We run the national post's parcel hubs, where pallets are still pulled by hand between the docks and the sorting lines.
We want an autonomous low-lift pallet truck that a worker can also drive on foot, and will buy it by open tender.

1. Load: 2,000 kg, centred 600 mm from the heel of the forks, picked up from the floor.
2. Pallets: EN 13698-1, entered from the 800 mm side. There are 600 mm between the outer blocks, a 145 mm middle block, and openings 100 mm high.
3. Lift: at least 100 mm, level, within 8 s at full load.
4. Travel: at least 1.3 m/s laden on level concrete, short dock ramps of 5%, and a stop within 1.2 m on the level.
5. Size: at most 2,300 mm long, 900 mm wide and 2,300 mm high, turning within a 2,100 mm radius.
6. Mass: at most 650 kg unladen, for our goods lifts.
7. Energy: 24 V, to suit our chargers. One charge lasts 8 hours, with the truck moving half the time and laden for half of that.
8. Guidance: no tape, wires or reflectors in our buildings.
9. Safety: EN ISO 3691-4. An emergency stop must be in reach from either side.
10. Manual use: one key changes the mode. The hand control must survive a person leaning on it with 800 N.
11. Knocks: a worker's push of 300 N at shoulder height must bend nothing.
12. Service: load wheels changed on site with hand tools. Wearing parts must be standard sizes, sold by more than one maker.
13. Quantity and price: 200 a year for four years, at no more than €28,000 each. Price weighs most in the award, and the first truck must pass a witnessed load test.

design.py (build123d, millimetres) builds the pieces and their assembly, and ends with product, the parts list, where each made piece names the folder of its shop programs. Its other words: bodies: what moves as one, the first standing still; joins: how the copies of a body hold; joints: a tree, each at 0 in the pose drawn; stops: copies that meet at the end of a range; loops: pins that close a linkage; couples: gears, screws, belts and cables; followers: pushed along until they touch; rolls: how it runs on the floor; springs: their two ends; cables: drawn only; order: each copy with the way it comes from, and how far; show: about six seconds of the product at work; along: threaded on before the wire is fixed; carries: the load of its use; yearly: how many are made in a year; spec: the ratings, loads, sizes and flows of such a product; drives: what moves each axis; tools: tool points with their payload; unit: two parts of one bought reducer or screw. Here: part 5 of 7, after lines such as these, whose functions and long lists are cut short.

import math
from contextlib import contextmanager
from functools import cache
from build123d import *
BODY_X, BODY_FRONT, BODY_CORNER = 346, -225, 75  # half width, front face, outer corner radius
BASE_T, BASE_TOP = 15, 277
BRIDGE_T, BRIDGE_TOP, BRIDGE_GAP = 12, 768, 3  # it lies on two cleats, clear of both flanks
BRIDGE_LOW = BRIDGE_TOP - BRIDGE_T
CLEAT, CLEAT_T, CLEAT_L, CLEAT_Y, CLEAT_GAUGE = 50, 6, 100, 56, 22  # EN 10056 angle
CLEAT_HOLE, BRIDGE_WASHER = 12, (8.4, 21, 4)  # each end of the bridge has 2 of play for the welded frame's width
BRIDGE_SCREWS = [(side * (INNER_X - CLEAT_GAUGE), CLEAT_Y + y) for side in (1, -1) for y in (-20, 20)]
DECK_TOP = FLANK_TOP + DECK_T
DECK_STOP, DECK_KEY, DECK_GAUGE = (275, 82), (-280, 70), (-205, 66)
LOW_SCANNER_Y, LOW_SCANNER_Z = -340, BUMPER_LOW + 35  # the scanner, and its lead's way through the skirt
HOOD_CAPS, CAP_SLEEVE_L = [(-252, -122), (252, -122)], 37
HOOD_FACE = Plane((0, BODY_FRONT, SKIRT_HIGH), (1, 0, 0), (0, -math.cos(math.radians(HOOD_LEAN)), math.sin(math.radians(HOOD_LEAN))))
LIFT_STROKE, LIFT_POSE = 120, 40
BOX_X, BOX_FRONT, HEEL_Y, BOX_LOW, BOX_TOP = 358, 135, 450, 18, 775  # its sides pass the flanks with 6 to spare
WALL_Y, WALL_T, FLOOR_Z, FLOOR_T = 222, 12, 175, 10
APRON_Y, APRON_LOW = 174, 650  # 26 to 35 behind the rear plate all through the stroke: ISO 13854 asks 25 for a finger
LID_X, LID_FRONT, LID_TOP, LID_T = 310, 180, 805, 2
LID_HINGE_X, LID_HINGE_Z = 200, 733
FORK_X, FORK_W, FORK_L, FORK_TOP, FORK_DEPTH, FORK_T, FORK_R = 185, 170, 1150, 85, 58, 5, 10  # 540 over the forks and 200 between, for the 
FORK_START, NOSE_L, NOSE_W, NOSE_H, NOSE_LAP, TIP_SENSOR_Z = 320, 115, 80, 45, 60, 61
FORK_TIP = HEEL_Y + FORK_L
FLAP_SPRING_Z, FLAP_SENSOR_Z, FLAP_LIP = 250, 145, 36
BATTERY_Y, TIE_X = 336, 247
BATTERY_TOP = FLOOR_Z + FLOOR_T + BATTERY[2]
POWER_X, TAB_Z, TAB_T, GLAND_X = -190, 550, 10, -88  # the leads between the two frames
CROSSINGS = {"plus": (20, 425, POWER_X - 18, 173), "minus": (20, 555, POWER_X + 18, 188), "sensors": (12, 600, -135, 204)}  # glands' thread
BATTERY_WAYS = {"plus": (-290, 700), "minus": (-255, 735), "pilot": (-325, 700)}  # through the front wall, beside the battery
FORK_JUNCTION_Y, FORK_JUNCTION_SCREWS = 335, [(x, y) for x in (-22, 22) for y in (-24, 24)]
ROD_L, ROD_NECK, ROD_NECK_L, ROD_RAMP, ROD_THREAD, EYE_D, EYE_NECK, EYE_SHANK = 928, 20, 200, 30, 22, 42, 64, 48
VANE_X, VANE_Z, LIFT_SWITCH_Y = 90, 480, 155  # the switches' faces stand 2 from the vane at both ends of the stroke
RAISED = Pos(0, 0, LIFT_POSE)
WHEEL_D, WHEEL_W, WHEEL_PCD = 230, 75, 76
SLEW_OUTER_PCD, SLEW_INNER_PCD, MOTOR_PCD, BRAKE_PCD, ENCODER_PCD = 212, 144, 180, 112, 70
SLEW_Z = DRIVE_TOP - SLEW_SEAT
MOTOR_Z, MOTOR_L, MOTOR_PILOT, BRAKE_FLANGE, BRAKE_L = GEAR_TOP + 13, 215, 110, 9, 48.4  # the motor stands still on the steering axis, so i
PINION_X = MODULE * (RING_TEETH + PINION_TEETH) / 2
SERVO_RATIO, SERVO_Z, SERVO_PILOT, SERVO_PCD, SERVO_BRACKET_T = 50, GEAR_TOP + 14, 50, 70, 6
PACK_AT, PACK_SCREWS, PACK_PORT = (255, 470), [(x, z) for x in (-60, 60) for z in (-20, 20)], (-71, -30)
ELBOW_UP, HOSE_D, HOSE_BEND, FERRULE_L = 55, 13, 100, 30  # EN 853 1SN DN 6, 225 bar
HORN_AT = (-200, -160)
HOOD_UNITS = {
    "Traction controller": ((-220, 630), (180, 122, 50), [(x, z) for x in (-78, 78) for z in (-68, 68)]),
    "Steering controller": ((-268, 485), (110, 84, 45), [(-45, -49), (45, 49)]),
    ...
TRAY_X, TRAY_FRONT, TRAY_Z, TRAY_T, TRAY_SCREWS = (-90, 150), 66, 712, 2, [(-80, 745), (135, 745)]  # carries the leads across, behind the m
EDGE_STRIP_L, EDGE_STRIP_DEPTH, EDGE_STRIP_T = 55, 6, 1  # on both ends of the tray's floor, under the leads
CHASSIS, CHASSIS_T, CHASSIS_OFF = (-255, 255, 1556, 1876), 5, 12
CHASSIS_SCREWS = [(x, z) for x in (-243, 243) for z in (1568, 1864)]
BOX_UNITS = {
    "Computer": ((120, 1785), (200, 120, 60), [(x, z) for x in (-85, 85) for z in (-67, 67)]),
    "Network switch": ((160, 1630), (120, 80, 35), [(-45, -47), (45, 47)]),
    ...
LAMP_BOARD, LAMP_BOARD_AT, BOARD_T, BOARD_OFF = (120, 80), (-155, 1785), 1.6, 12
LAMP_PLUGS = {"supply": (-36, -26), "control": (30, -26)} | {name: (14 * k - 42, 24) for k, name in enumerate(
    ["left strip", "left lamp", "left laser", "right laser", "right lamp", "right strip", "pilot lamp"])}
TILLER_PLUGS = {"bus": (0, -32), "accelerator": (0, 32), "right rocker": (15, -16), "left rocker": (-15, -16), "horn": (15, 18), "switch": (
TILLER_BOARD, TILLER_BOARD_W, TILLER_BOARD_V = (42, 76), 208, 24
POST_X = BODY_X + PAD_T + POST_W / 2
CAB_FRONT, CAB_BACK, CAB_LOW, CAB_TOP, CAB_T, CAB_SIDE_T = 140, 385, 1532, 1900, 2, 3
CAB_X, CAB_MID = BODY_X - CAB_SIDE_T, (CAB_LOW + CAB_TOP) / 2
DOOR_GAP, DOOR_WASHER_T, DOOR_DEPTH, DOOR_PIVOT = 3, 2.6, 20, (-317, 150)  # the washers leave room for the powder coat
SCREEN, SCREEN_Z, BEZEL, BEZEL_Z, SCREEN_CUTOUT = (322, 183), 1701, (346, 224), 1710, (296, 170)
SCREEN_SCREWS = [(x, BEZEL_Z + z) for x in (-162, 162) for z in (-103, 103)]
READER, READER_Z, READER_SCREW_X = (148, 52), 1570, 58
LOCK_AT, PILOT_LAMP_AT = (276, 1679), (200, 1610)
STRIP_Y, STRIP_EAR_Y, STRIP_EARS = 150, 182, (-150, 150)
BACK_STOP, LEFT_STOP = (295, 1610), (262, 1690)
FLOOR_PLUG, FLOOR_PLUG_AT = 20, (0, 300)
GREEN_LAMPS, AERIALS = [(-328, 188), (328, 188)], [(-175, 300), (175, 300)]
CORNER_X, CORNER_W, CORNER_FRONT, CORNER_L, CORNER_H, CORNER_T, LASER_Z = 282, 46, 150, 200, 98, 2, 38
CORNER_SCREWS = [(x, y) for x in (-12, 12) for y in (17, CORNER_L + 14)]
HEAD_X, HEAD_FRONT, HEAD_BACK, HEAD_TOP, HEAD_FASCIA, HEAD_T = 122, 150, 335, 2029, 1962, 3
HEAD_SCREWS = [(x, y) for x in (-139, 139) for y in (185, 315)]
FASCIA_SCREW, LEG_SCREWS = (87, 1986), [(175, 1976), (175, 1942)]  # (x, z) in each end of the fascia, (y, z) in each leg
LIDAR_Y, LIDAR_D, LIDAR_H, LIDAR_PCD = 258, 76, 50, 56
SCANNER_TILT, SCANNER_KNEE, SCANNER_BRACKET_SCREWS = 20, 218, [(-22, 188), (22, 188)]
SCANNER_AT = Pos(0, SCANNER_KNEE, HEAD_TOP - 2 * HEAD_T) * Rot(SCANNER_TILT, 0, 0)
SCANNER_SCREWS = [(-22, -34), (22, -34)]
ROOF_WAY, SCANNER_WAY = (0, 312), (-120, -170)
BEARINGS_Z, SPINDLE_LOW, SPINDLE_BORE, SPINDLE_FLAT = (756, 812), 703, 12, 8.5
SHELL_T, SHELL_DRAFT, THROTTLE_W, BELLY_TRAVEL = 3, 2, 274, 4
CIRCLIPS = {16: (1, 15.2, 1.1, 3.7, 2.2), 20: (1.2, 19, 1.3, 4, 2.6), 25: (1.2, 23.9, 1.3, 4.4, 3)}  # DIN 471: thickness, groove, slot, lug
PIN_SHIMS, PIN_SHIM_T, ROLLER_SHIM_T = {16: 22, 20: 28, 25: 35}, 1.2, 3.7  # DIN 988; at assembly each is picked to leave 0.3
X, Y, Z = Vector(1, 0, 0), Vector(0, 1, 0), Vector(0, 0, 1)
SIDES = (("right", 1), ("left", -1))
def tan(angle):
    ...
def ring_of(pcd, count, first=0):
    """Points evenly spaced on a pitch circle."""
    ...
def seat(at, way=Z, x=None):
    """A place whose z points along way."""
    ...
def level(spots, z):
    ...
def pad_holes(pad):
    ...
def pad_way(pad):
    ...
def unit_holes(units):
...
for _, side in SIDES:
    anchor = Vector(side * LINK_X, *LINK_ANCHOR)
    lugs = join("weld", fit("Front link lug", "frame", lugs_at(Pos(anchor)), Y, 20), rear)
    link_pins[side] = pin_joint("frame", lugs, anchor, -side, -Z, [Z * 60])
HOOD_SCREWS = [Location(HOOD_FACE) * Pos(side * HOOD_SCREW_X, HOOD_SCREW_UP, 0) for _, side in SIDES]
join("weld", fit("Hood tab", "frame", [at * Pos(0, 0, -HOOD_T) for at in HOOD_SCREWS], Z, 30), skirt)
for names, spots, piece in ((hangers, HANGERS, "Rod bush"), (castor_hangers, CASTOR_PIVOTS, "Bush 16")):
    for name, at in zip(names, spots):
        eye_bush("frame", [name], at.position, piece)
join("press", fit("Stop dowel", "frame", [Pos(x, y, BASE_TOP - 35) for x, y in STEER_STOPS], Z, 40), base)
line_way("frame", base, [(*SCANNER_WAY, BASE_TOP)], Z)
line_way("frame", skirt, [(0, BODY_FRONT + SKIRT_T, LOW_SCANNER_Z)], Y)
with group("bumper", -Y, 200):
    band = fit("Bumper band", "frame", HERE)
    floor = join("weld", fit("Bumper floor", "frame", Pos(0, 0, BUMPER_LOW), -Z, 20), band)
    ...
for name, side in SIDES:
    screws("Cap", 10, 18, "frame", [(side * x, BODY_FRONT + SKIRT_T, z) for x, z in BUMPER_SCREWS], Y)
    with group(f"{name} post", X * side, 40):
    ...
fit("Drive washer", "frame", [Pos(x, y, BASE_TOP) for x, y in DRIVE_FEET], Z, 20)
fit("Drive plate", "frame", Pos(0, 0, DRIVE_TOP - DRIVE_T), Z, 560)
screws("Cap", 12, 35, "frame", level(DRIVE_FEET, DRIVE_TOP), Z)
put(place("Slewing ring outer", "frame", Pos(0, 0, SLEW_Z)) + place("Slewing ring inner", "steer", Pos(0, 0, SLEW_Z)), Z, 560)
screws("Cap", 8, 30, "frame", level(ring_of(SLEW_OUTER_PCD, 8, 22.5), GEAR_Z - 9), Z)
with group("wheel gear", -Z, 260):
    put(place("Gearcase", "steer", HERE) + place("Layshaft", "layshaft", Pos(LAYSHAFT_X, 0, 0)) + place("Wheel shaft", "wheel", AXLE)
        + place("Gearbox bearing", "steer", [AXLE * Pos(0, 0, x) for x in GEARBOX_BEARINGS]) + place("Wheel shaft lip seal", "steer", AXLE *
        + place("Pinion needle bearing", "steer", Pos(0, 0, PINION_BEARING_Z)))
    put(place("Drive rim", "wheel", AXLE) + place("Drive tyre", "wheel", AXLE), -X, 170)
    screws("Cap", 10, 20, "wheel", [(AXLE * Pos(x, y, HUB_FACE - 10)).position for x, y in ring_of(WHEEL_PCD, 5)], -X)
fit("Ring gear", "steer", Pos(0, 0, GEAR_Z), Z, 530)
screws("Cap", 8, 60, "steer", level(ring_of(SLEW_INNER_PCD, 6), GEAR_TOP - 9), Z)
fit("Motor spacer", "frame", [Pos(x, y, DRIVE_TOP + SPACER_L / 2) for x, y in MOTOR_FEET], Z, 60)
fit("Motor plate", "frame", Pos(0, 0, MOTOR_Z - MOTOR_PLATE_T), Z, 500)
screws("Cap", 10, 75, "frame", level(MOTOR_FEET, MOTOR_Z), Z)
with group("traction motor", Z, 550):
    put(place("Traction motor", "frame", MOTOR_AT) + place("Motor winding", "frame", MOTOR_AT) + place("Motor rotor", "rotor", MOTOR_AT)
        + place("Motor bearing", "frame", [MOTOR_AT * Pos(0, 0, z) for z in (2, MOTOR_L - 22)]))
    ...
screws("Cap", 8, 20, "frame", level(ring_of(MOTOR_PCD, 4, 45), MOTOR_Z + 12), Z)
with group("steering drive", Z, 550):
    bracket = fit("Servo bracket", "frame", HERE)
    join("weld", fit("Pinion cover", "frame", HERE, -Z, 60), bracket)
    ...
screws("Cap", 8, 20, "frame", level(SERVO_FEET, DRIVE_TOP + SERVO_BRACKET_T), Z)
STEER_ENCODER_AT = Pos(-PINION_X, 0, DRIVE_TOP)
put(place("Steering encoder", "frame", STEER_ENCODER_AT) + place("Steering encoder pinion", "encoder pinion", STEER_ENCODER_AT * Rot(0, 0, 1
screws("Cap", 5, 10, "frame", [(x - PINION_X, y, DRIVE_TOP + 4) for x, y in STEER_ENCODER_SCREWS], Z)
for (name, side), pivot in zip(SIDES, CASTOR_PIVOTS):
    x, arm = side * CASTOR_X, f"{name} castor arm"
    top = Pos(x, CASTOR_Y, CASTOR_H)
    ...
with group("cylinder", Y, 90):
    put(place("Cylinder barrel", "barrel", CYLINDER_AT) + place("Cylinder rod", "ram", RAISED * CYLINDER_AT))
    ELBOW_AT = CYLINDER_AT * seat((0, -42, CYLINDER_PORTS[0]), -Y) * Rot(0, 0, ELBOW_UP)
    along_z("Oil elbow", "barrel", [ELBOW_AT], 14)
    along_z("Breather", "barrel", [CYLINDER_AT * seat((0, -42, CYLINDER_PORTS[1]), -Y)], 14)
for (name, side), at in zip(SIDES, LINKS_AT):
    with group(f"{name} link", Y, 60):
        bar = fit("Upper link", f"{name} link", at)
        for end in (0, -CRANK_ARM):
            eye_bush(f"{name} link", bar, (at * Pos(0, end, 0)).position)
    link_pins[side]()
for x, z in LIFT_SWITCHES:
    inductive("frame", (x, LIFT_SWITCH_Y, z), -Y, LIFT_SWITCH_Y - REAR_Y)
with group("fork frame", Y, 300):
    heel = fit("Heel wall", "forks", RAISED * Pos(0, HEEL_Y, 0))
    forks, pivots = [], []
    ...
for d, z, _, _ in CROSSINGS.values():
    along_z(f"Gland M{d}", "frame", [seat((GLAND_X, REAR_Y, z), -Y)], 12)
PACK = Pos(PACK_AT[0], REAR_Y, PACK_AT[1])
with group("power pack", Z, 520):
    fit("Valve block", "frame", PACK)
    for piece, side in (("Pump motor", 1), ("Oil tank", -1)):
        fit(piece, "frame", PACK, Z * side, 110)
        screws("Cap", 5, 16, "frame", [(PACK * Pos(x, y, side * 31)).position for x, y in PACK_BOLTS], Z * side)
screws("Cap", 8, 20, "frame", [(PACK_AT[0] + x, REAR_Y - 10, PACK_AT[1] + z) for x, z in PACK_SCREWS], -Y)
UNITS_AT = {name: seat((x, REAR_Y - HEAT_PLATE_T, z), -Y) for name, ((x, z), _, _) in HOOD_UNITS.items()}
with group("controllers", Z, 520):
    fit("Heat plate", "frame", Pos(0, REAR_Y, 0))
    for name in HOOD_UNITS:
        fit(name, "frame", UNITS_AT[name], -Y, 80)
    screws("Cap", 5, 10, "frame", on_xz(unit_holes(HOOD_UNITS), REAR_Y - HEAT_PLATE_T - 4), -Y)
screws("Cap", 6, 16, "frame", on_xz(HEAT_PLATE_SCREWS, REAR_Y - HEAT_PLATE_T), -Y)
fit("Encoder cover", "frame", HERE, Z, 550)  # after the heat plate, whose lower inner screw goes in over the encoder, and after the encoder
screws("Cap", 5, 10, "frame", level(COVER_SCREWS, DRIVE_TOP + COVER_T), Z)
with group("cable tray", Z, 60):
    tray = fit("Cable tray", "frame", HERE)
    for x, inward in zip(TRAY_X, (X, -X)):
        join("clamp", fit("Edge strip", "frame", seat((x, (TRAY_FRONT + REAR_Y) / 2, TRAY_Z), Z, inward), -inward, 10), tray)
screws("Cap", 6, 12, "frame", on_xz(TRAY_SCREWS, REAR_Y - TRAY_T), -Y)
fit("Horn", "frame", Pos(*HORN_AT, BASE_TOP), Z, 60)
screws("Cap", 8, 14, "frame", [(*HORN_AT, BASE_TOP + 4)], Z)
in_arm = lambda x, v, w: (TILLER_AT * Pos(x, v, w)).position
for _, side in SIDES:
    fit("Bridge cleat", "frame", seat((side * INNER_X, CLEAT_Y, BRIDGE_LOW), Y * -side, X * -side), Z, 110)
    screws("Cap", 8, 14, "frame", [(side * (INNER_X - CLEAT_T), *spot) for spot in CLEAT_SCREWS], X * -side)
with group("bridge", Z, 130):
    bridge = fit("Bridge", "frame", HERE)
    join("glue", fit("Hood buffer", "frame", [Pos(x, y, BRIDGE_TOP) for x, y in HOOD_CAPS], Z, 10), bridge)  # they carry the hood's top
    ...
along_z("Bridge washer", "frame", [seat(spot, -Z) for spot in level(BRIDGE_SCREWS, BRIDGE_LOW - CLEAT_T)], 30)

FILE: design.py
screws("Cap", 8, 20, "frame", level(BRIDGE_SCREWS, BRIDGE_LOW - CLEAT_T - BRIDGE_WASHER[2]), -Z)

# ---- 8. battery and lid
fit("Battery", "forks", RAISED * Pos(0, BATTERY_Y, FLOOR_Z + FLOOR_T), Z, 620)
fit("Tie rod", "forks", [Pos(raised(side * TIE_X, BATTERY_Y, FLOOR_Z + TIE_ROD_L)) for _, side in SIDES], Z, 620)
fit("Clamp bar", "forks", RAISED * Pos(0, BATTERY_Y, BATTERY_TOP), Z, 130)
fit("Lock nut M10", "forks", [Pos(raised(side * TIE_X, BATTERY_Y, BATTERY_TOP + 3)) for _, side in SIDES], Z, 30)
join("press", fit("Battery plug", "forks", Pos(raised(*PLUG_AT)), Z, 130), ["Battery-1"])  # its contact springs hold it, and a hand pulls it
with group("lid", path=[(0, 20, 0), (0, 0, 120)]):
    lid = fit("Lid", "lid", RAISED)
    hang = hinges("Lid", "forks", "lid", lid, LID_T, LID_HINGE_X, HEEL_Y, LID_HINGE_Z + LIFT_POSE, 1)
hang()

# ---- 9. the control box
with group("control box", -Y, 270):
    shell = fit("Cab shell", "frame", HERE)
    cab_sides = [join("weld", fit(f"{name.title()} cab side", "frame", Pos(side * (CAB_X + CAB_SIDE_T / 2), 0, 0), X * side, 20), shell) for name, side in SIDES]
    join("weld", fit("Lock keeper", "frame", Pos(0, 0, LOCK_AT[1]), -Y, 50), cab_sides[0])  # spot welded
    join("press", fit("Clinch standoff M6", "frame", [seat((x, CAB_BACK, z), -Y) for x, z in CHASSIS_SCREWS], Y, 15), shell)
    clinch(4, "frame", shell, level(HEAD_SCREWS, CAB_TOP - CAB_T), -Z)
    for (_, side), sheet in zip(SIDES, cab_sides):
        clinch(4, "frame", sheet, [(side * CAB_X, STRIP_EAR_Y, CAB_MID + z) for z in STRIP_EARS], X * -side)
for (_, side), sheet in zip(SIDES, cab_sides):
    screws("Cap", 10, 16, "frame", [(side * CAB_X, *spot) for spot in pad_holes(1)], X * -side)
    line_way("frame", sheet, [(side * CAB_X, *pad_way(1))], X * -side)
join("snap", fit("Large grommet", "frame", Pos(*ROOF_WAY, CAB_TOP), Z, 10) + fit("Small grommet", "frame", [Pos(*way, CAB_TOP) for way in CORNER_WAYS], Z, 10), shell)
join("snap", along_z("Hole plug", "frame", [seat((*FLOOR_PLUG_AT, CAB_LOW), -Z)], 12), shell)
CHASSIS_Y = CAB_BACK - CHASSIS_OFF
UNITS_AT |= {name: seat((x, CHASSIS_Y - CHASSIS_T, z), -Y) for name, ((x, z), _, _) in BOX_UNITS.items()}
LAMP_BOARD_PLACE = seat((LAMP_BOARD_AT[0], CHASSIS_Y - BOARD_OFF, LAMP_BOARD_AT[1]), -Y)
with group("electronics", -Y, 250):
    chassis = fit("Chassis plate", "frame", Pos(0, CHASSIS_Y, 0))
    join("press", fit("Clinch standoff M3", "frame", [seat(spot, -Y) for spot in on_xz(LAMP_BOARD_SCREWS, CHASSIS_Y)], Y, 14), chassis)
    for name in BOX_UNITS:
        fit(name, "frame", UNITS_AT[name], -Y, 80)
    screws("Cap", 4, 10, "frame", on_xz(unit_holes(BOX_UNITS), CHASSIS_Y - CHASSIS_T - 4), -Y)
    fit("Lamp board", "frame", LAMP_BOARD_PLACE, -Y, 80)
    screws("Cap", 3, 10, "frame", on_xz(LAMP_BOARD_SCREWS, CHASSIS_Y - BOARD_OFF - BOARD_T), -Y)
screws("Cap", 6, 12, "frame", on_xz(CHASSIS_SCREWS, CHASSIS_Y - CHASSIS_T), -Y)
stop_button(seat((-BODY_X, *LEFT_STOP), -X), 2, CAB_SIDE_T)
stop_button(seat((BACK_STOP[0], CAB_BACK, BACK_STOP[1]), Y), 3, CAB_T)
panel_part("Pilot lamp", "frame", seat((BODY_X, *PILOT_LAMP_AT), X), 40, "Pilot lamp nut", CAB_SIDE_T)
for _, side in SIDES:
    fit("Light strip", "frame", seat((side * BODY_X, STRIP_Y, CAB_MID), X * side, Z * -side), X * side, 20)
    screws("Button", 4, 8, "frame", [(side * (BODY_X + 3), STRIP_EAR_Y, CAB_MID + z) for z in STRIP_EARS], X * side)
    with group(f"corner housing {side}", Z, 30):
        corner = Pos(side * CORNER_X, CORNER_FRONT, CAB_TOP)
        housing = fit("Corner housing", "frame", corner)
        clinch(4, "frame", housing, [(corner * Pos(x, y, CORNER_T)).position for x, y in CORNER_SCREWS], Z)
        for end in (1, -1):
            join("weld", fit("Corner cheek", "frame", corner * Pos(end * (CORNER_W - CORNER_T) / 2, 0, 0), X * end, 10), housing)
        fit("Laser marker", "frame", corner * seat((0, 0, LASER_Z), -Y), -Y, 45)
        fit("Thin nut M12", "frame", corner * seat((0, CORNER_T, LASER_Z), Y), path=[Y * 42, -Z * 60])
screws("Cap", 4, 6, "frame", level(CORNER_HOLES, CAB_TOP - CAB_T), -Z)
for x, y in GREEN_LAMPS:
    put(place("Green lamp base", "frame", Pos(x, y, CAB_TOP)) + place("Green lamp lens", "frame", Pos(x, y, CAB_TOP)), Z, 15)
    fit("Thin nut M12", "frame", seat((x, y, CAB_TOP - CAB_T), -Z), -Z, 14)
with group("sensor head", Z, 30):
    fit("Sensor bridge", "frame", HERE)
    for name, side in SIDES:
        faces = (([Vector(side * FASCIA_SCREW[0], HEAD_FRONT, FASCIA_SCREW[1])], -Y), ([Vector(side * HEAD_X, *spot) for spot in LEG_SCREWS], X * side))
        with group(f"{name} fascia angle", -Z, 100):
            angle = fit(f"{name.title()} fascia angle", "frame", HERE)
            for spots, out in faces:
                clinch(4, "frame", angle, [spot - out * (HEAD_T + CORNER_T) for spot in spots], -out)
        for spots, out in faces:
            screws("Button", 4, 8, "frame", spots, out)
    put(place("Lidar", "frame", Pos(0, LIDAR_Y, HEAD_TOP)) + place("Lidar light ring", "frame", Pos(0, LIDAR_Y, HEAD_TOP + 10)), Z, 20)
    screws("Cap", 4, 10, "frame", [(x, LIDAR_Y + y, HEAD_TOP - HEAD_T) for x, y in ring_of(LIDAR_PCD, 3, 90)], -Z)
    with group("high scanner", -Z, 130):
        clinch(4, "frame", fit("Scanner bracket", "frame", HERE), level(SCANNER_BRACKET_SCREWS, HEAD_TOP - 2 * HEAD_T), -Z)
        fit("High scanner", "frame", SCANNER_AT, -Plane(SCANNER_AT).y_dir * 0.5 - Plane(SCANNER_AT).z_dir, 80)
        screws("Cap", 4, 10, "frame", [(SCANNER_AT * Pos(x, HEAD_T, z)).position for x, z in SCANNER_SCREWS], Plane(SCANNER_AT).y_dir)
    screws("Button", 4, 8, "frame", level(SCANNER_BRACKET_SCREWS, HEAD_TOP), Z)
screws("Button", 4, 8, "frame", level(HEAD_SCREWS, CAB_TOP + HEAD_T), Z)
for x, y in AERIALS:
    panel_part("Aerial", "frame", Pos(x, y, CAB_TOP), 12, "Thin nut M12", CAB_T)
LOCK = seat((LOCK_AT[0], CAB_FRONT, LOCK_AT[1]), -Y)
DOOR_ENDS = ((DOOR_TOP, Z), (DOOR_LOW, -Z))

with group("door", -Y, 80):
    door = fit("Door", "door", HERE)
    for z, way in DOOR_ENDS:
        clinch(6, "door", door, [Vector(*DOOR_PIVOT, z) - way * CAB_T], -way)
    put(place("Screen", "door", seat((0, CAB_FRONT, BEZEL_Z), -Y)) + place("Screen glass", "door", seat((0, CAB_FRONT, SCREEN_Z), -Y)), -Y, 40)
    join("glue", ["Screen glass-1"], ["Screen-1"])  # bonded by its maker
    fit("Card reader", "door", seat((0, CAB_FRONT, READER_Z), -Y), -Y, 15)
    screws("Cap", 4, 8, "door", on_xz(SCREEN_SCREWS + [(READER_SCREW_X, READER_Z), (-READER_SCREW_X, READER_Z)], CAB_FRONT + CAB_T), Y)
    put(place("Lock barrel", "door", LOCK) + place("Lock plug", "lock", LOCK), -Y, 30)
    fit("Lock nut", "door", LOCK * Pos(0, 0, -CAB_T - 3), Y, 30)
    fit("Lock cam", "lock", LOCK * Rot(0, 0, -90), Y, 10)  # a screw holds it on the plug's square
fit("Door washer", "door", [seat((*DOOR_PIVOT, z), way) for z, way in DOOR_ENDS], -Y, 25)
for z, way in DOOR_ENDS:
    along_z("Door pivot", "door", [seat(Vector(*DOOR_PIVOT, z) - way * (CAB_T - 0.9), way)], 16)

# ---- 10. the hood
fit("Hood", "frame", HERE, -Y, 240)
fit("Hood cap", "frame", [Pos(x, y, HOOD_CAP_Z) for x, y in HOOD_CAPS], Z, 45)
fit("Cap sleeve", "frame", [Pos(x, y, BRIDGE_TOP) for x, y in HOOD_CAPS], Z, 50)
fit("Cap washer", "frame", [Pos(x, y, BRIDGE_TOP + CAP_SLEEVE_L) for x, y in HOOD_CAPS], Z, 10)
screws("Button", 6, 45, "frame", level(HOOD_CAPS, BRIDGE_TOP + CAP_SLEEVE_L + 1.6), Z)
screws("Button", 5, 10, "frame", [at.position for at in HOOD_SCREWS], HOOD_FACE.z_dir)

# ================================================================ cables
def run(body, r, *corners):
    """Points of a cable that is tied to one body, its corners rounded to radius r."""
    spots = [Vector(c) for c in corners]
    marks = [(spots[0], (spots[1] - spots[0]).normalized())]
    for before, here, after in zip(spots, spots[1:], spots[2:]):
        arrive, leave = (here - before).normalized(), (after - here).normalized()
        half = arrive.get_angle(leave) / 2
        middle = here + (leave - arrive) * r * tan(half / 2) / (2 * math.cos(math.radians(half)))
        marks += [(here - arrive * r * tan(half), arrive), (middle, (arrive + leave).normalized()), (here + leave * r * tan(half), leave)]
    marks.append((spots[-1], (spots[-1] - spots[-2]).normalized()))
    return [[body, [round(v, 2) for v in at], [round(v, 4) for v in way]] for k, (at, way) in enumerate(marks) if not k or (at - marks[k - 1][0]).length > 0.5]


def cable(d, colour, *runs, bend=None):
    """Each run is a body and its corners, bent to three and a half diameters; between two runs the cable hangs free."""
    CABLES.append({"d": d, "finish": f"{colour} rubber", "through": [point for body, *corners in runs for point in run(body, bend or 3.5 * d, *corners)]})


def terminal(where):
    """The tip of a stud, socket or board plug, named as 'unit: terminal'."""
    owner, name = where.split(": ")
    if owner == "Lamp board":
        return (LAMP_BOARD_PLACE * Pos(*LAMP_PLUGS[name], BOARD_T)).position
    return (UNITS_AT[owner] * Pos(*TERMINALS[owner][name][:2], (HOOD_UNITS | BOX_UNITS)[owner][1][2] + TERMINAL_H)).position


def route(start, y, *way):
    """A run on the drive frame: out of a terminal as far as y, through points (x, z) at that y or (x, y, z), and into a terminal if one is named last."""
    first, corners = terminal(start), []
    for spot in way:
        if isinstance(spot, str):
            corners += [(terminal(spot).X, y, terminal(spot).Z), terminal(spot)]
        else:
            corners.append((spot[0], y, spot[1]) if len(tuple(spot)) == 2 else spot)
    return ("frame", first, (first.X, y, first.Z), *corners)


def wire(d, colour, start, y, *way):
    cable(d, colour, route(start, y, *way))


def strap(d, colour, start, end):
    """A straight link with a ring lug on each stud."""
    cable(d, colour, ("frame", terminal(start), terminal(end)))


def up_post(side, lane):
    """From the way in a flank, up inside the post, to the way into the control box. Each post takes three leads: lanes 1 and -1 side by side, and lane 0 outside them."""
    out, (low_y, low_z), (high_y, high_z) = 0 if lane else 6.4, pad_way(0), pad_way(1)
    x, low_z, high_z = side * (POST_X + 7 + out), low_z - out, high_z + out
    way = [(side * 305, low_y, low_z), (x, low_y, low_z), *[(x, y, z - 8 * lane) for y, z in POST_PATH[1:3]], (x, high_y, high_z), (side * (270 - 6 * lane), high_y, high_z)]
    return [(x, y + 4.3 * lane, z) for x, y, z in way]


def in_tray(y, up, start=TRAY_X[0] - 25, end=TRAY_X[1] + 20):
    """Along the cable tray, in the lane at y, so far above its underside."""
    return [(x, y, TRAY_Z + up) for x in (start, end)]


def in_head(name, *way):
    """A run in the tiller that ends on a plug of its board; its corners are (x, v, w)."""
    x, w = TILLER_PLUGS[name][0], TILLER_BOARD_W + TILLER_PLUGS[name][1]
    return ("tiller", *[in_arm(*spot) for spot in (*way, (x, way[-1][1], w), (x, TILLER_BOARD_V - BOARD_T, w))])


CABLES = []  # a line is a whole lead with all its cores; the ties that bind the leads to each other, to the tray and to the units they pass are left out
# battery to the drives: between its two glands each lead hangs free and takes the lift; here the legs of the loop go with their frames
# from the tab's glands to the front wall's they are held taut, inboard of the upper link's lugs and then above them
# behind the front wall the leads lie slack beside the battery, so that the plug can be pulled and hung over the side
PLUG_BACK = PLUG_AT[0] - PLUG_L / 2
for pole, colour, start, front, across, entry in (("plus", "red", "Fuse holder: in", 18, [-310, -102], 8), ("minus", "black", "Traction controller: B-", 10, [-112], -8)):
    (_, z, x, y), (way_x, way_z) = CROSSINGS[pole], BATTERY_WAYS[pole]
    ahead, plug_y, plug_z = APRON_Y + 13, PLUG_AT[1] + entry, BATTERY_TOP + 40
    way = [(x, y, TAB_Z + 25), (x, ahead, APRON_LOW - 20), (x, ahead, way_z), (way_x, ahead, way_z), (way_x, 290, way_z), (way_x, plug_y, plug_z), (PLUG_BACK, plug_y, plug_z)]
    cable(10, colour, route(start, front, *[(a, z) for a in across], (GLAND_X, 95, z), (GLAND_X, y, z), (GLAND_X, y, 380)), ("forks", (x, y, 360), *[raised(*spot) for spot in way]))
strap(10, "red", "Fuse holder: out", "Main contactor: in")
strap(10, "red", "Main contactor: out", "Branch fuses: in")
strap(10, "red", "Branch fuses: pump", "Pump contactor: in")
wire(10, "red", "Main contactor: out", -2, "Traction controller: B+")
wire(5, "red", "Branch fuses: steering", 34, (-230, 420), (-308, 459), (-308, 67, 459))
strap(5, "black", "Traction controller: B-", "Steering controller: B-")
for colour, start, y, way, stud in (("red", "Pump contactor: out", 29, [(-112, 445), (-106, 70, 500), *in_tray(103, 7, -120)], PUMP_TERMINALS[0]),
                                    ("black", "Traction controller: pump B-", 34, [(-220, TRAY_Z + 7), *in_tray(112, 7, -150, 210)], PUMP_TERMINALS[1])):
    end = (PACK * Pos(stud)).position
    wire(8, colour, start, y, *way, (end.X, end.Y, TRAY_Z + 7), end)
# the traction motor, its brake and encoder; the steering servo
for phase, (x, y, z) in zip("WVU", MOTOR_TERMINALS):
    wire(8, "orange", f"Traction controller: {phase}", y, (x, 630), (x, MOTOR_Z + z))
wire(5, "grey", "Traction controller: brake", BRAKE_PLUG[1], (BRAKE_PLUG[0], 659), (*BRAKE_PLUG, ENCODER_Z + 10))
plug, speed_plug = [Vector(x, y, ENCODER_Z + z) for x, y, z in ENCODER_PLUGS]
wire(5, "grey", "Traction controller: encoder", -32, (-100, plug.Z), plug - X * 24, plug)
for d, colour, name, y, top, lane, turn, (reach, up) in ((8, "orange", "motor", 30, (-269, 30), 76, 175, (40, 150)), (6, "green", "encoder", 42, (-235, 60), 85, 195, (38, 184))):
    down = PINION_X + reach + 3.5 * d
    wire(d, colour, f"Steering controller: {name}", y, (top[0], 570), (*top, TRAY_Z + 15), *in_tray(lane, 15, -160, turn), (turn, 2 * lane - 140, TRAY_Z + 15), (down, 2 * lane - 165, 620), (down, 0, SERVO_Z + up), (PINION_X + reach, 0, SERVO_Z + up))
# the pressure hose
nut, port, out = (ELBOW_AT * Pos(30, 0, 18)).position, (PACK * Pos(*PACK_PORT)).position, Plane(ELBOW_AT).x_dir
cable(HOSE_D, "black", ("barrel", nut, nut + out * FERRULE_L), ("frame", nut + out * (FERRULE_L + 5), nut + out * 66, port - X * 62, port), bend=HOSE_BEND)
# the junction module
wire(4, "red", "Junction module: E1", 42, (-280, 440), (-321, 400), "Fuse holder: controls")
wire(4, "black", "Junction module: B1", 50, "Steering controller: B-")
wire(5, "violet", "Junction module: A1", 40, "Traction controller: signal")
wire(5, "violet", "Junction module: C1", 48, "Steering controller: signal")
wire(4, "grey", "Junction module: E2", 27, "Main contactor: coil")
wire(4, "grey", "Junction module: E3", 40, "Pump contactor: coil")
wire(4, "grey", "Junction module: D1", HORN_AT[1] + 56, (HORN_AT[0], 345), (HORN_AT[0], BASE_TOP + 38))
plug = (STEER_ENCODER_AT * Pos(STEER_ENCODER_PLUG)).position
wire(4, "violet", "Junction module: E4", plug.Y - 20, (plug.X, plug.Z), plug)
for (x, z), socket, y, lane in zip(LIFT_SWITCHES, ("C4", "B4"), (54, 60), (90, 95)):
    wire(4, "grey", f"Junction module: {socket}", y, (-106, 545), (-104, lane - 20, 620), *in_tray(lane, -3, -100, x + 2 * (95 - lane)), (x, lane, z), (x, LIFT_SWITCH_Y - 45, z))
wire(4, "grey", "Junction module: D4", 46, (-114, 545), *in_tray(90, 5), (235, 10, 620), (235, -35, PACK_AT[1]), (235, -15, PACK_AT[1]))  # lowering valve: D4 lies behind the stop relays, like E2 and E3
wire(5, "grey", "Junction module: A3", 58, (-122, 560), *in_tray(95, 5.5, -122, 140), (190, 95, 738), (*DECK_STOP, 738), (*DECK_STOP, DECK_TOP - 47))
KEY_LEADS = [(DECK_KEY[0], DECK_KEY[1] + y) for y in (5, -5)]
for socket, y, x, (at_x, back), deep in (("B2", 50, -193, KEY_LEADS[0], 40), ("A2", 56, -167, DECK_GAUGE, 36)):
    wire(5, "grey", f"Junction module: {socket}", y, (x, 560), (x, 742), (at_x, back, 742), (at_x, back, DECK_TOP - deep))
# up the posts: supply, low scanner and the key switch's mode contacts on the left; the CAN bus, the stop lead and the traction encoder on the right
(_, y, z), *way = up_post(-1, 0)
wire(5, "yellow", "Safety controller: mode", 238, (way[-1][0], way[-1][2]), *way[::-1], (-317, y, z), (-317, -10, z), (-317, -10, 690), (*KEY_LEADS[1], 725), (*KEY_LEADS[1], DECK_TOP - 40))
(_, y, z), *way = up_post(1, 0)
wire(5, "yellow", "Safety controller: speed", 216, (way[-1][0], way[-1][2]), *way[::-1], (317, y, z), (317, -50, z), (260, -50, speed_plug.Z), speed_plug + X * 60, speed_plug)
wire(8, "black", "Junction module: D2", -30, (-305, 540), *up_post(-1, -1), (-276, 280, CAB_MID), (-210, 280, 1630), terminal("Converter: in"))
plug = terminal("Safety controller: low scanner")
cable(6, "yellow", ("frame", (0, LOW_SCANNER_Y + 48, LOW_SCANNER_Z), (0, -185, LOW_SCANNER_Z), (*SCANNER_WAY, 220), (*SCANNER_WAY, 300), (-122, -122, 300), (-185, -43, 305), (-312, -20, 330), (-312, 37, 490), *up_post(-1, 1),
                    (-264, 248, CAB_MID), (plug.X, 248, plug.Z), plug))
for d, colour, socket, y, x, lane, post, front, end in ((8, "yellow", "D3", 30, -128, 74, -1, 228, "Safety controller: stop channels"), (6, "violet", "C3", 40, -121, 83, 1, 265, "Computer: CAN")):
    way, plug = up_post(1, post), terminal(end)
    wire(d, colour, f"Junction module: {socket}", y, (x, 575), *in_tray(lane, TRAY_T + EDGE_STRIP_T + d / 2, -120, 110 + lane), (250, way[0][1] - 10, 715), (*way[0][:2], 660), *way, (way[-1][0], front, CAB_MID), (plug.X, front, plug.Z), plug)
# the fork frame's sensors, and the battery's pilot lead
SOCKETS_Z = FLOOR_Z - 26
_, z, x, y = CROSSINGS["sensors"]
cable(5, "grey", route("Junction module: B3", 20, (-146, z), (-101, z), (GLAND_X, 85, z), (GLAND_X, y, z), (GLAND_X, y, 680)),
      ("forks", raised(x, y, 640), raised(x, y, SOCKETS_Z), raised(-9, 275, SOCKETS_Z), raised(-9, FORK_JUNCTION_Y - 25, SOCKETS_Z)))
(x, z), ahead, under = BATTERY_WAYS["pilot"], WALL_Y - 8, FLOOR_Z - 8
way = [(PLUG_BACK, PLUG_AT[1], BATTERY_TOP + 22), (x, PLUG_AT[1], BATTERY_TOP + 22), (x, 290, z), (x, 190, z), (x, ahead, z - 70), (x, ahead, under), (-60, ahead, under), (9, 265, SOCKETS_Z), (9, FORK_JUNCTION_Y - 25, SOCKETS_Z)]
cable(5, "violet", ("forks", *[raised(*spot) for spot in way]))
cable(4, "grey", ("forks", raised(0, FORK_JUNCTION_Y + 25, SOCKETS_Z), raised(0, HEEL_Y - 44, FLAP_SENSOR_Z)))
for _, side in SIDES:
    x = FORK_X - 66
    way = [(38, FORK_JUNCTION_Y, SOCKETS_Z), (80, FORK_JUNCTION_Y, SOCKETS_Z), (x, 305, 120), (x, 305, 73), (x, NOSE_Y - 25, 73), (FORK_X, NOSE_Y + 35, TIP_SENSOR_Z), (FORK_X, FORK_TIP - 50, TIP_SENSOR_Z)]
    cable(4, "grey", ("forks", *[raised(side * a, b, c) for a, b, c in way]))
# the tiller: its cable twists in the hollow spindle and wraps behind the pivot
wire(5, "grey", "Junction module: C2", 22, (-140, 50, 640), (-135, 45, TILLER_SENSOR_Z + 6), (-70, 0, TILLER_SENSOR_Z + 6), (-38, 0, TILLER_SENSOR_Z + 6))
cable(6, "black", route("Junction module: A4", 52, (-112, 60, 660), (-60, 0, 680), (0, 0, 680), (0, 0, SPINDLE_LOW + 4)), ("swivel", (0, 0, 850), (0, 0, 875), (14, 4, 915), (14, 14, 950)),
      in_head("bus", (14, 16, 10), (14, 16, 30), (14, -14, 95)))
cable(4, "grey", in_head("accelerator", (0, 0, THROTTLE_W - ACCELERATOR[2] / 2)))
cable(4, "grey", in_head("horn", (23, HORN_FACE + 17, THROTTLE_W), (23, -16, THROTTLE_W), (23, -16, 245)))
cable(4, "grey", in_head("switch", (-27, 12, 64), (-27, 12, 78), (-24, -14, 104), (-8, -14, 170), (-8, -14, 205)))
for name, side in SIDES:
    cable(4, "grey", in_head(f"{name} rocker", (side * 57, 0, 192), (side * 46, -13, 192)))
# the control box
wire(5, "red", "Converter: computer", 280, "Computer: supply")
wire(5, "red", "Converter: safety", 280, "Safety controller: supply")
wire(5, "red", "Converter: network", 262, "Network switch: supply")
wire(5, "red", "Converter: lamps", 300, "Lamp board: supply")
wire(5, "grey", "Computer: lamps", 275, "Lamp board: control")
wire(5, "green", "Computer: network", 280, "Network switch: computer")
wire(4, "grey", "Computer: inertial", 284, "Inertial sensor: lead")
wire(5, "green", "Safety controller: network", 280, "Network switch: safety")
wire(6, "green", "Network switch: lidar", 250, (6, 1820), (6, ROOF_WAY[1], 1872), (6, ROOF_WAY[1], 1940), (3, LIDAR_Y + 4, 1995), (3, LIDAR_Y + 4, HEAD_TOP))
wire(4, "red", "Converter: lidar", 258, (-70, 1720), (0, 1835), (0, ROOF_WAY[1] - 8, 1872), (0, ROOF_WAY[1] - 8, 1935), (-4, LIDAR_Y + 4, 1990), (-4, LIDAR_Y + 4, HEAD_TOP))
plug = (SCANNER_AT * Pos(38, -20, -35)).position
wire(6, "yellow", "Safety controller: high scanner", 266, (-6, 1830), (-6, ROOF_WAY[1], 1872), (-6, ROOF_WAY[1], 1925), (65, 262, plug.Z), (65, plug.Y, plug.Z), plug)
for socket, y, (x, back) in (("aerial 1", 290, AERIALS[1]), ("aerial 2", 240, AERIALS[0])):
    wire(3, "black", f"Network switch: {socket}", y, (x, 1850), (x, back, 1872), (x, back, CAB_TOP - 12))
for socket, y, z, ends in (("screen", 215, 1850, [(1 - SCREEN_CUTOUT[0] / 2, 160, 1750)]), ("reader", 200, 1700, [(-250, 170, READER_Z), (0, 170, READER_Z), (0, CAB_FRONT + 10, READER_Z)])):
    cable(5, "black", route(f"Computer: {socket}", y, (-230, z), (-260, 175, z), (-285, 175, z)), ("door", (-285, 160, z - 100), (-265, 160, z - 100), *ends))
wire(4, "grey", "Lamp board: pilot lamp", 243, (270, PILOT_LAMP_AT[1]), (270, *PILOT_LAMP_AT), (BODY_X - 40, *PILOT_LAMP_AT))
wire(5, "yellow", "Safety controller: right stop", 272, (240, 1570), BACK_STOP, (BACK_STOP[0], CAB_BACK - 47, BACK_STOP[1]))
wire(5, "yellow", "Safety controller: left stop", LEFT_STOP[0], (-240, 1590), (-270, LEFT_STOP[1]), (47 - BODY_X, LEFT_STOP[1]))
for (name, side), strip_y, lamp_y, laser_y in zip(SIDES, (234, 330), (222, 320), (208, 310)):
    (lamp_x, lamp), (way_x, way_y) = GREEN_LAMPS[side > 0], CORNER_WAYS[side < 0]
    wire(4, "grey", f"Lamp board: {name} strip", strip_y, (side * 322, CAB_MID + 30), (side * 322, STRIP_EAR_Y, CAB_MID), (side * BODY_X, STRIP_EAR_Y, CAB_MID))
    wire(4, "grey", f"Lamp board: {name} lamp", lamp_y, (side * 300, 1862), (lamp_x, lamp, 1868), (lamp_x, lamp, CAB_TOP - 12))
    wire(4, "grey", f"Lamp board: {name} laser", laser_y, (side * 250, 1868), (way_x, way_y, 1875), (way_x, way_y, CAB_TOP + LASER_Z), (way_x, CORNER_FRONT + 40, CAB_TOP + LASER_Z))


# ================================================================ what the pieces are
S235, S355, DC01, SHAFTING, ALUMINIUM = "mild steel S235", "structural steel S355", "steel DC01", "hardened shaft steel", "aluminium 6061-T6"
GREY, BLACK, ORANGE, ZINC, STEEL = "#3c3f44 paint", "#1a1b1e paint", "#e4500f paint", "zinc steel", "ground steel"
MADE = {
    (S235, GREY): ["Skirt", "Spring guide", "Pin stop", "Hood tab", "Bumper band", "Bumper floor", "Bumper pad", "Scanner guard", "Motor plate", "Servo bracket", "Pinion cover", "Bridge cleat", "Box side", "Heel wall", "Box floor", "Box top", "Cable tab", "Switch vane",
                   "Flap rail", "Flap", "Clamp bar"],
    (S355, GREY): ["Base plate", "Drive plate", "Rear plate", "Bridge", "Hanger", "Cylinder foot", "Front link lug", "Castor hanger", "Castor arm", "Castor lug", "Fork", "Fork rib", "Fork nose", "Pivot plate",
                   "Front wall", "Heel plate", "Heel gusset", "Cylinder head lug", "Rear link lug"],
    (S355, BLACK): ["Crank tube", "Crank plate", "Upper link", "Push rod", "Arm hub", "Arm cheek", "Arm web", "Arm lever", "Tiller spindle", "Handle core"],
    (S235, BLACK): ["Right post", "Left post", "Post pad", "Post cap", "Foot base", "Tiller foot", "Foot back", "Foot lip", "Lip brace", "Tiller arm", "Arm front"],
    (DC01, BLACK): ["Cab shell", "Right cab side", "Left cab side", "Lock keeper", "Door", "Sensor bridge", "Right fascia angle", "Left fascia angle", "Scanner bracket", "Corner housing", "Corner cheek", "Encoder cover"],
    (DC01, ORANGE): ["Deck", "Lid"],
    ("galvanised steel DX51D", ZINC): ["Cable tray"],
    (S235, ZINC): ["Roller spacer", "Motor spacer", "Centring disc"],
    ("alloy steel 42CrMo4", STEEL): ["Link pin", "Rod pin", "Cylinder pin", "Crank pin", "Arm pivot", "Roller axle"],
    ("alloy steel 42CrMo4", "blackened steel"): ["Ring gear", "Rod eye"],
    ("case-hardening steel 16MnCr5", STEEL): ["Pinion"],
    (SHAFTING, STEEL): ["Tiller pin"],
    (ALUMINIUM, "aluminium"): ["Heat plate", "Chassis plate", "Tiller housing", "Bearing spacer"],
    ("spring steel", "blackened steel"): ["Castor spring"],
    ("stainless steel 304", "stainless steel"): ["Flap spring", "Belly spring"],
    ("ABS", "#e4500f plastic"): ["Hood"],
    ("PA12", "#d2440c plastic"): ["Hood cap"],
    ("PA12", "grey plastic"): ["Spring seat"],
    ("PA6-GF30", "#1d1d21 plastic"): ["Front shell", "Rear shell"],
    ("PA12", "#dcc21c plastic"): ["Right throttle", "Left throttle"],
    ("PA12", "#c8284a plastic"): ["Belly button"],
    ("rubber EPDM", "black rubber"): ["Collar"],
    ("FR4", "green plastic"): ["Lamp board", "Tiller board"],
}
PIECES = {name: {"folder": name.lower().replace(" ", "_"), "material": material, "finish": finish} for (material, finish), names in MADE.items() for name in names}


def thread(male, d, pitch, start, end):
    return {"male": male, "d": d, "pitch": pitch, "from": list(start), "to": list(end)}


def axial(male, d, pitch, z0, z1):
    return [thread(male, d, pitch, (0, 0, z0), (0, 0, z1))]


def tapped(d, spots, way, depth):
    return [thread(False, d, {3: 0.5, 4: 0.7, 5: 0.8, 6: 1, 8: 1.25, 10: 1.5}[d], spot, Vector(spot) + way * depth) for spot in spots]


def unit(title, *parts):
    """A bought unit: its pieces as (name, material, finish, grams, threads)."""
    for name, material, finish, grams, *threads in parts:
        PIECES[name] = {"bought": title, "material": material, "finish": finish, "grams": grams} | ({"threads": threads[0]} if threads else {})


PIECES["Push rod"]["threads"] = [thread(False, ROD_THREAD, ROD_PITCH, (0, -ROD_L, 0), (0, ROD_TAPPED - ROD_L, 0))]
PIECES["Rod eye"]["threads"] = axial(True, ROD_THREAD, 1.5, EYE_NECK + 4, EYE_NECK + EYE_SHANK)
PIECES["Box floor"]["threads"] = tapped(10, [(side * TIE_X, BATTERY_Y, 0) for _, side in SIDES], Z, FLOOR_T)
PIECES["Fork nose"]["threads"] = [thread(False, 18, 1, (0, FORK_TIP, TIP_SENSOR_Z), (0, FORK_TIP - FORK_T, TIP_SENSOR_Z))]

for name in PLACES:
    if standard := {"Cap screw": "ISO4762", "Button screw": "ISO7380", "Sunk screw": "ISO10642", "Clinch nut": "CLINCH"}.get(name.rpartition(" ")[0]):
        PIECES[name] = {"bought": f"{standard} {name.split()[-1]}", "finish": ZINC if name[0] == "C" else "blackened steel"}
for name, size in {"Guide bolt": "ISO4017 M12x200", "Lock nut M12": "ISO7040 M12", "Lock nut M10": "ISO7040 M10", "Thin nut M12": "ISO4035 M12x1", "Tie rod": f"ROD M10x{TIE_ROD_L}", "Stop screw": "ISO4026 M8x16", "Hub screw": "ISO4026 M4x6", "Seat screw": "ISO4026 M4x12",
                   "Stop dowel": "ISO2338 12x35", "Short dowel": "ISO2338 8x65", "Long dowel": "ISO2338 8x75", "Swivel dowel": "ISO2338 10x18", "Throttle insert": "INSERT M4x8", "Cap washer": "ISO7089 M6", "Drive washer": "ISO7089 M12", "Clinch standoff M6": "STANDOFF M6x12", "Clinch standoff M3": "STANDOFF M3x12",
                   "Board screw": "TAPPING 2.9x9.5", "Shell screw": "TAPPING 3.5x19", "Bearing 6204 outer": "BEARING 6204", "Bearing 6204 inner": "BEARING 6204", "Bearing 6005 outer": "BEARING 6005",
                   "Bearing 6005 inner": "BEARING 6005"}.items():
    PIECES[name] = {"bought": size}
for size, (t, groove, slot, _, _) in CIRCLIPS.items():
    unit(f"shaft circlip DIN 471 {size} x {t}, groove {groove} x {slot}", (f"Circlip {size}", "spring steel", "blackened spring steel", round(size * size * t / 330, 1)))
unit("bore circlip DIN 472 47 x 1.75, groove 49.5 x 1.85", ("Bore circlip", "spring steel", "blackened spring steel", 6.7))
LINED = "mild steel strip with sintered bronze and PTFE lining"
BUSHES = {"Tiller bush": (16, 18, 12, 24), "Bush 20": (20, 23, 21.5, 30)}
for name, (bore, outer, length, flange) in BUSHES.items():
    unit(f"flanged composite bush {bore} x {outer} x {length}, flange {flange}", (name, LINED, "tin-plated steel", round((outer**2 - bore**2) * (length + 4) * 0.0059)))
for name, (bore, outer, length) in WRAPPED.items():
    unit(f"wrapped composite bush {bore} x {outer} x {length}", (name, LINED, "tin-plated steel", round((outer**2 - bore**2) * length * 0.0059)))
unit("composite thrust washer 26 x 44 x 1.5", ("Thrust washer", LINED, "tin-plated steel", 11))
unit("thin nut DIN 439 M22 x 1.5", ("Rod nut", "steel", ZINC, 48, axial(False, ROD_THREAD, 1.5, 0, 11)))
unit(f"pack of shim rings DIN 988 20 x 28, {ROLLER_SHIM_T} thick", ("Roller shim", "steel", STEEL, 8.6))
for size, outer in PIN_SHIMS.items():
    unit(f"shim ring DIN 988 {size} x {outer} x {PIN_SHIM_T}", (f"Pin shim {size}", "steel", STEEL, round((outer**2 - size**2) * PIN_SHIM_T * 0.0062, 1)))
unit("large washer 5.5 x 22 x 2", ("Pinion washer", "steel", ZINC, 6))
unit(f"nylon washer 8.4 x 16 x {DOOR_WASHER_T}", ("Door washer", "PA6", "white plastic", 0.5))
unit("nylon spacer sleeve 8.2 x 12 x 23", ("Short sleeve", "PA6", "black plastic", 1.6))
unit("nylon spacer sleeve 8.2 x 12 x 30", ("Long sleeve", "PA6", "black plastic", 2))
unit("steel spacer sleeve 6.2 x 8 x 37", ("Cap sleeve", "steel", ZINC, 6))
unit("heavy washer DIN 7349, 8.4 x 21 x 4", ("Bridge washer", "steel", ZINC, 9))
unit("parallel key DIN 6885 A 6 x 6 x 14", ("Brake key", "steel C45", STEEL, 3.6))
unit("parallel key DIN 6885 A 5 x 5 x 22", ("Pinion key", "steel C45", STEEL, 4.1))
unit("shoulder screw 8 x 20, M6", ("Flap screw", "steel", "blackened steel", 15, axial(True, 6, 1, 0, -9)))
unit("shoulder screw 8 x 6.5, M6", ("Door pivot", "steel", "blackened steel", 9, axial(True, 6, 1, 0, -6)))
unit("hexagon standoff M6 x 40, male and female", ("Deck pillar", "steel", ZINC, 25, axial(True, 6, 1, 0, -6) + axial(False, 6, 1, 40, 26)))
unit("round standoff M5 x 40, male and female", ("Sensor pillar", "steel", ZINC, 23, axial(True, 5, 0.8, 0, -6) + axial(False, 5, 0.8, SENSOR_POST_L, SENSOR_POST_L - 14)))
unit("stop pin 8 x 24 with M5 stud", ("Short spring anchor", "steel", ZINC, 10, axial(True, 5, 0.8, 0, 6)))
unit("stop pin 8 x 36 with M5 stud", ("Long spring anchor", "steel", ZINC, 15, axial(True, 5, 0.8, 0, 6)))
unit("torsion spring 2.6 x 54 with crossed legs, wire EN 10270-1 DH, 4.8 coils, 10.4 N mm a degree, fitted with 1 N m", ("Centring spring", "spring steel", ZINC, 35))
unit("soft felt ring 42 x 58, self-adhesive", ("Friction ring", "felt", "grey plastic", 0.6))
unit("hole plug 20 mm, flat head 24, panel 0.8 to 3.2", ("Hole plug", "pa66", "black plastic", 1.3))
unit("self-adhesive aluminium rating plate 90 x 85", ("Rating plate", "aluminium", "aluminium", 10))
unit("torque hinge 60 x 60, 5 N m, for M6", ("Lid hinge leaf", "zinc", BLACK, 125), ("Lid hinge wing", "zinc", BLACK, 83))
unit("die-cast hinge 60 x 60, for M6", ("Flap hinge leaf", "zinc", BLACK, 125), ("Flap hinge wing", "zinc", BLACK, 83))
unit("rubber spacer 17 x 30 x 32", ("Hood buffer", "rubber", "black rubber", 18))
unit("upright wheel gearbox, helical and bevel, 24 to 1, 400 N m, wheel load 1200 kg on taper roller bearings, oil bath, input pinion in a sealed needle bearing",
     ("Gearcase", "cast iron", "#4a5560 paint", 18200, tapped(8, level(ring_of(SLEW_INNER_PCD, 6), SLEW_Z), -Z, 18)), ("Gearbox pinion", "steel", STEEL, 310), ("Layshaft", "steel", STEEL, 1100),
     ("Wheel shaft", "steel", STEEL, 2250, tapped(10, level(ring_of(WHEEL_PCD, 5), HUB_FACE), Z, 11)), ("Gearbox bearing", "bearing steel", STEEL, 230), ("Wheel shaft lip seal", "rubber NBR", "black rubber", 22),
     ("Pinion needle bearing", "bearing steel", STEEL, 37))
unit("polyurethane drive wheel 230 x 75, five holes, 1200 kg", ("Drive rim", "steel", BLACK, 3600), ("Drive tyre", "polyurethane", "#7d2a20 plastic", 1450))
unit("sealed four-point slewing bearing 120 x 240 x 28, static 135 kN", ("Slewing ring outer", "bearing steel", STEEL, 3800), ("Slewing ring inner", "bearing steel", STEEL, 3200))
unit("AC traction motor 24 V, 1.5 kW, 3000 rpm, 4.8 N m, 12 N m peak", ("Traction motor", "aluminium", "aluminium", 3600, tapped(6, level(ring_of(BRAKE_PCD, 3, -90), MOTOR_L), -Z, 16)),
     ("Motor winding", "copper and electrical steel", "copper", 8200), ("Motor rotor", "steel", STEEL, 5100), ("Motor bearing", "bearing steel", STEEL, 105))
unit("spring-applied brake 16 N m, 24 V 30 W, bore 20, with a steel friction flange and release holes, tapped for an encoder", ("Brake", "steel", ZINC, 1720, tapped(4, level(ring_of(ENCODER_PCD, 2), BRAKE_L), -Z, 10)), ("Brake plate", "steel", STEEL, 630),
     ("Brake flange", "steel", STEEL, 800), ("Brake disc", "steel", "black plastic", 255))
unit("two-channel safety encoder with two sockets, hollow shaft 12 with flat, 24 V", ("Motor encoder", "aluminium", "#2a5db0 paint", 220), ("Motor encoder hub", "steel", STEEL, 38))
unit("servo gear motor 24 V 200 W with encoder, planetary 50 to 1, 29 N m, 60 rpm", ("Steering servo", "aluminium", BLACK, 2500), ("Servo shaft", "steel", STEEL, 130, axial(False, 5, 0.8, PINION_Z - SERVO_Z + 0.5, PINION_Z - SERVO_Z + 14.5)))
unit("two-channel absolute multi-turn encoder for slewing rings, 24 V, CAN, with pinion of 18 teeth, module 2.5", ("Steering encoder", "aluminium", "#2a5db0 paint", 120), ("Steering encoder pinion", "steel", STEEL, 160))
unit("heavy swivel castor, top plate 77 x 67, 75 x 32 polyurethane, 200 kg", ("Castor plate", "steel", ZINC, 210), ("Castor fork", "steel", ZINC, 290), ("Castor wheel", "polyurethane", "#7d2a20 plastic", 260))
unit("polyurethane load wheel 80 x 90 for 6204 bearings, 1000 kg", ("Roller core", "steel", STEEL, 830), ("Roller tyre", "polyurethane", "#7d2a20 plastic", 255))
unit("single-acting hydraulic cylinder 50/30 x 120, eye ends for 25 mm pins, 180 bar, with a hose burst valve in its port", ("Cylinder barrel", "steel", BLACK, 3300, [thread(False, 16.7, 1.337, (0, -42, z), (0, -30, z)) for z in CYLINDER_PORTS]),
     ("Cylinder rod", "steel", "chrome", 2100))
unit("adjustable hydraulic elbow G 3/8", ("Oil elbow", "steel", ZINC, 100, axial(True, 16.7, 1.337, 0, -10)))
unit("breather G 3/8", ("Breather", "brass", "brass", 35, axial(True, 16.7, 1.337, 0, -10)))
unit("hydraulic power pack 24 V 0.8 kW, 1 cc gear pump, 0.7 l tank, relief 140 bar, check and lowering valves", ("Valve block", "aluminium", "aluminium", 3100, tapped(5, level(PACK_BOLTS, 25), -Z, 13) + tapped(5, level(PACK_BOLTS, -25), Z, 13)), ("Oil tank", "HDPE", "#e9e4d2 plastic", 780),
     ("Pump motor", "steel", BLACK, 4900))
for name, title, finish, grams in (
        ("Traction controller", "AC motor controller 24 V 250 A, CAN, safe torque off, brake output", "black plastic", 1700), ("Steering controller", "servo controller 24 V 30 A, CAN, safe torque off", "black plastic", 600),
        ("Junction module", "safety input and output module 24 V 15 A, CAN, two hard-wired stop channels with force-guided relays, 20 fused sockets, three of them behind the relays", "#e2c21c plastic", 380),
        ("Fuse holder", "fuse holder with 160 A strip fuse and a 15 A control fuse", "#a02820 plastic", 140), ("Branch fuses", "two-way fuse holder with 80 A and 30 A strip fuses", "#a02820 plastic", 160),
        ("Main contactor", "DC contactor 24 V 200 A", "grey plastic", 480), ("Pump contactor", "DC contactor 24 V 100 A", "grey plastic", 400), ("Computer", "fanless industrial computer 24 V 45 W, CAN", "aluminium", 2100),
        ("Network switch", "Ethernet switch with WLAN radio 24 V 8 W", "#2a5db0 paint", 420), ("Safety controller", "safety controller 24 V, PL d, with mode inputs, speed and direction monitoring, field switching and two-channel stop outputs", "#e2c21c plastic", 450),
        ("Converter", "isolated DC converter 24 V to 24 V 200 W", "aluminium", 600), ("Inertial sensor", "inertial sensor, six axes, 5 V", "#d06018 paint", 50),
        ("Fork junction", "sensor distributor, five M12 sockets", "#e2c21c plastic", 90), ("Horn", "disc horn 24 V 1.5 A", BLACK, 220), ("Battery plug", "battery plug 175 A, two poles and two pilot contacts", "red plastic", 180),
        ("Low scanner", "safety laser scanner 24 V 4 W, 270 degrees, switched fields", "black plastic", 600), ("Light strip", "amber LED strip lamp 24 V 4 W", "#d9cfae plastic", 90),
        ("Horn button", "sealed push button 76 x 28, 24 V", "#dcc21c plastic", 22), ("Rocker", "sealed rocker switch, lift and lower, 24 V", "#55585c plastic", 12)):
    unit(title, (name, "PC", finish, grams))
unit("lithium iron phosphate battery 24 V 160 Ah in a steel case, with fuse, protection, thermistors and a management system on CAN", ("Battery", "steel", "#2b2d30 paint", 58000))
unit("inductive switch M12 x 1, 24 V, 4 mm", ("Inductive switch", "brass", "nickel", 25, axial(True, 12, 1, 0, 37)))
unit("photoelectric sensor M18 x 1, 24 V, with nut", ("Tip sensor", "brass", "nickel", 45, axial(True, 18, 1, 0, 42)), ("Tip sensor nut", "brass", "nickel", 7, axial(False, 18, 1, 0, 4)))
unit("laser scanner 24 V 4 W, 270 degrees", ("High scanner", "PC", "black plastic", 250, tapped(4, [(x, 0, z) for x, z in SCANNER_SCREWS], -Y, 9)))
unit("navigation lidar 24 V 8 W, 360 degrees, 30 m, with light ring", ("Lidar", "aluminium", BLACK, 380, tapped(4, level(ring_of(LIDAR_PCD, 3, 90), 0), Z, 9)), ("Lidar light ring", "PC", "#e01428 plastic", 30))
unit("green LED beacon 24 V 2 W, M12 stud", ("Green lamp base", "PC", "black plastic", 25, axial(True, 12, 1, 0, -12)), ("Green lamp lens", "PC", "#2ee882 plastic", 22))
unit("WLAN aerial, M12 stud", ("Aerial", "PC", "black plastic", 25, axial(True, 12, 1, 0, -12)))
unit("red laser marker 24 V, M12 barrel", ("Laser marker", "aluminium", "#e01428 plastic", 20, axial(True, 12, 1, 0, -40)))
unit("panel touch screen 15 inch, 24 V 15 W", ("Screen", "aluminium", "#26272b paint", 2300, tapped(4, [(x, z - BEZEL_Z, 0) for x, z in SCREEN_SCREWS], Z, 7)), ("Screen glass", "glass", "#f4f6ff plastic", 220))
unit("card reader 5 V", ("Card reader", "PC", "#4d4f55 plastic", 80, tapped(4, [(READER_SCREW_X, 0, 0), (-READER_SCREW_X, 0, 0)], Z, 7)))
unit("cam lock 19 x 22, cam 45, quarter turn", ("Lock barrel", "zinc", "chrome", 22, axial(True, 19, 1, 0, -LOCK_L)), ("Lock plug", "zinc", "chrome", 18), ("Lock cam", "steel", ZINC, 11), ("Lock nut", "steel", ZINC, 3, axial(False, 19, 1, 0, 3)))
unit("latching mushroom stop switch for a 22 mm hole, two NC contacts, 24 V 3 A", ("Stop button", "PA6", "black plastic", 14, axial(True, 22, 1.5, -13, -0.5)), ("Stop button head", "PA6", "#b01820 plastic", 14),
     ("Stop button nut", "PA6", "grey plastic", 4, axial(False, 22, 1.5, 0, 6)), ("Stop button contacts", "PA6", "grey plastic", 28))
unit("key switch 22 mm, off, manual, automatic, with two more contacts for the mode, 24 V", ("Key switch", "zinc", "black plastic", 60, axial(True, 22, 1.5, 0, -16)), ("Key switch nut", "PA6", "grey plastic", 4, axial(False, 22, 1.5, 0, 6)))
unit("red LED pilot lamp 22 mm, 24 V", ("Pilot lamp", "PC", "#e01428 plastic", 18, axial(True, 22, 1.5, 0, -16)), ("Pilot lamp nut", "PA6", "grey plastic", 4, axial(False, 22, 1.5, 0, 6)))
unit("battery gauge 52 mm, 24 V, CAN", ("Battery gauge", "PC", "black plastic", 80, axial(True, 52, 1.5, 0, -16)), ("Gauge ring", "PA6", "black plastic", 8, axial(False, 52, 1.5, 0, 8)))
unit("absolute magnetic angle sensor, hollow shaft 20 with flat, 24 V", ("Tiller sensor", "PBT-GF30", "black plastic", 60), ("Tiller sensor hub", "steel", STEEL, 70, tapped(4, [(-14, 0, HUB_SCREW_Z)], X, 14 - SPINDLE_FLAT)))
unit("gas spring with eyes 6/15, stroke 40, length 145, 250 N", ("Gas spring tube", "steel", BLACK, 45), ("Gas spring rod", "steel", "chrome", 23))
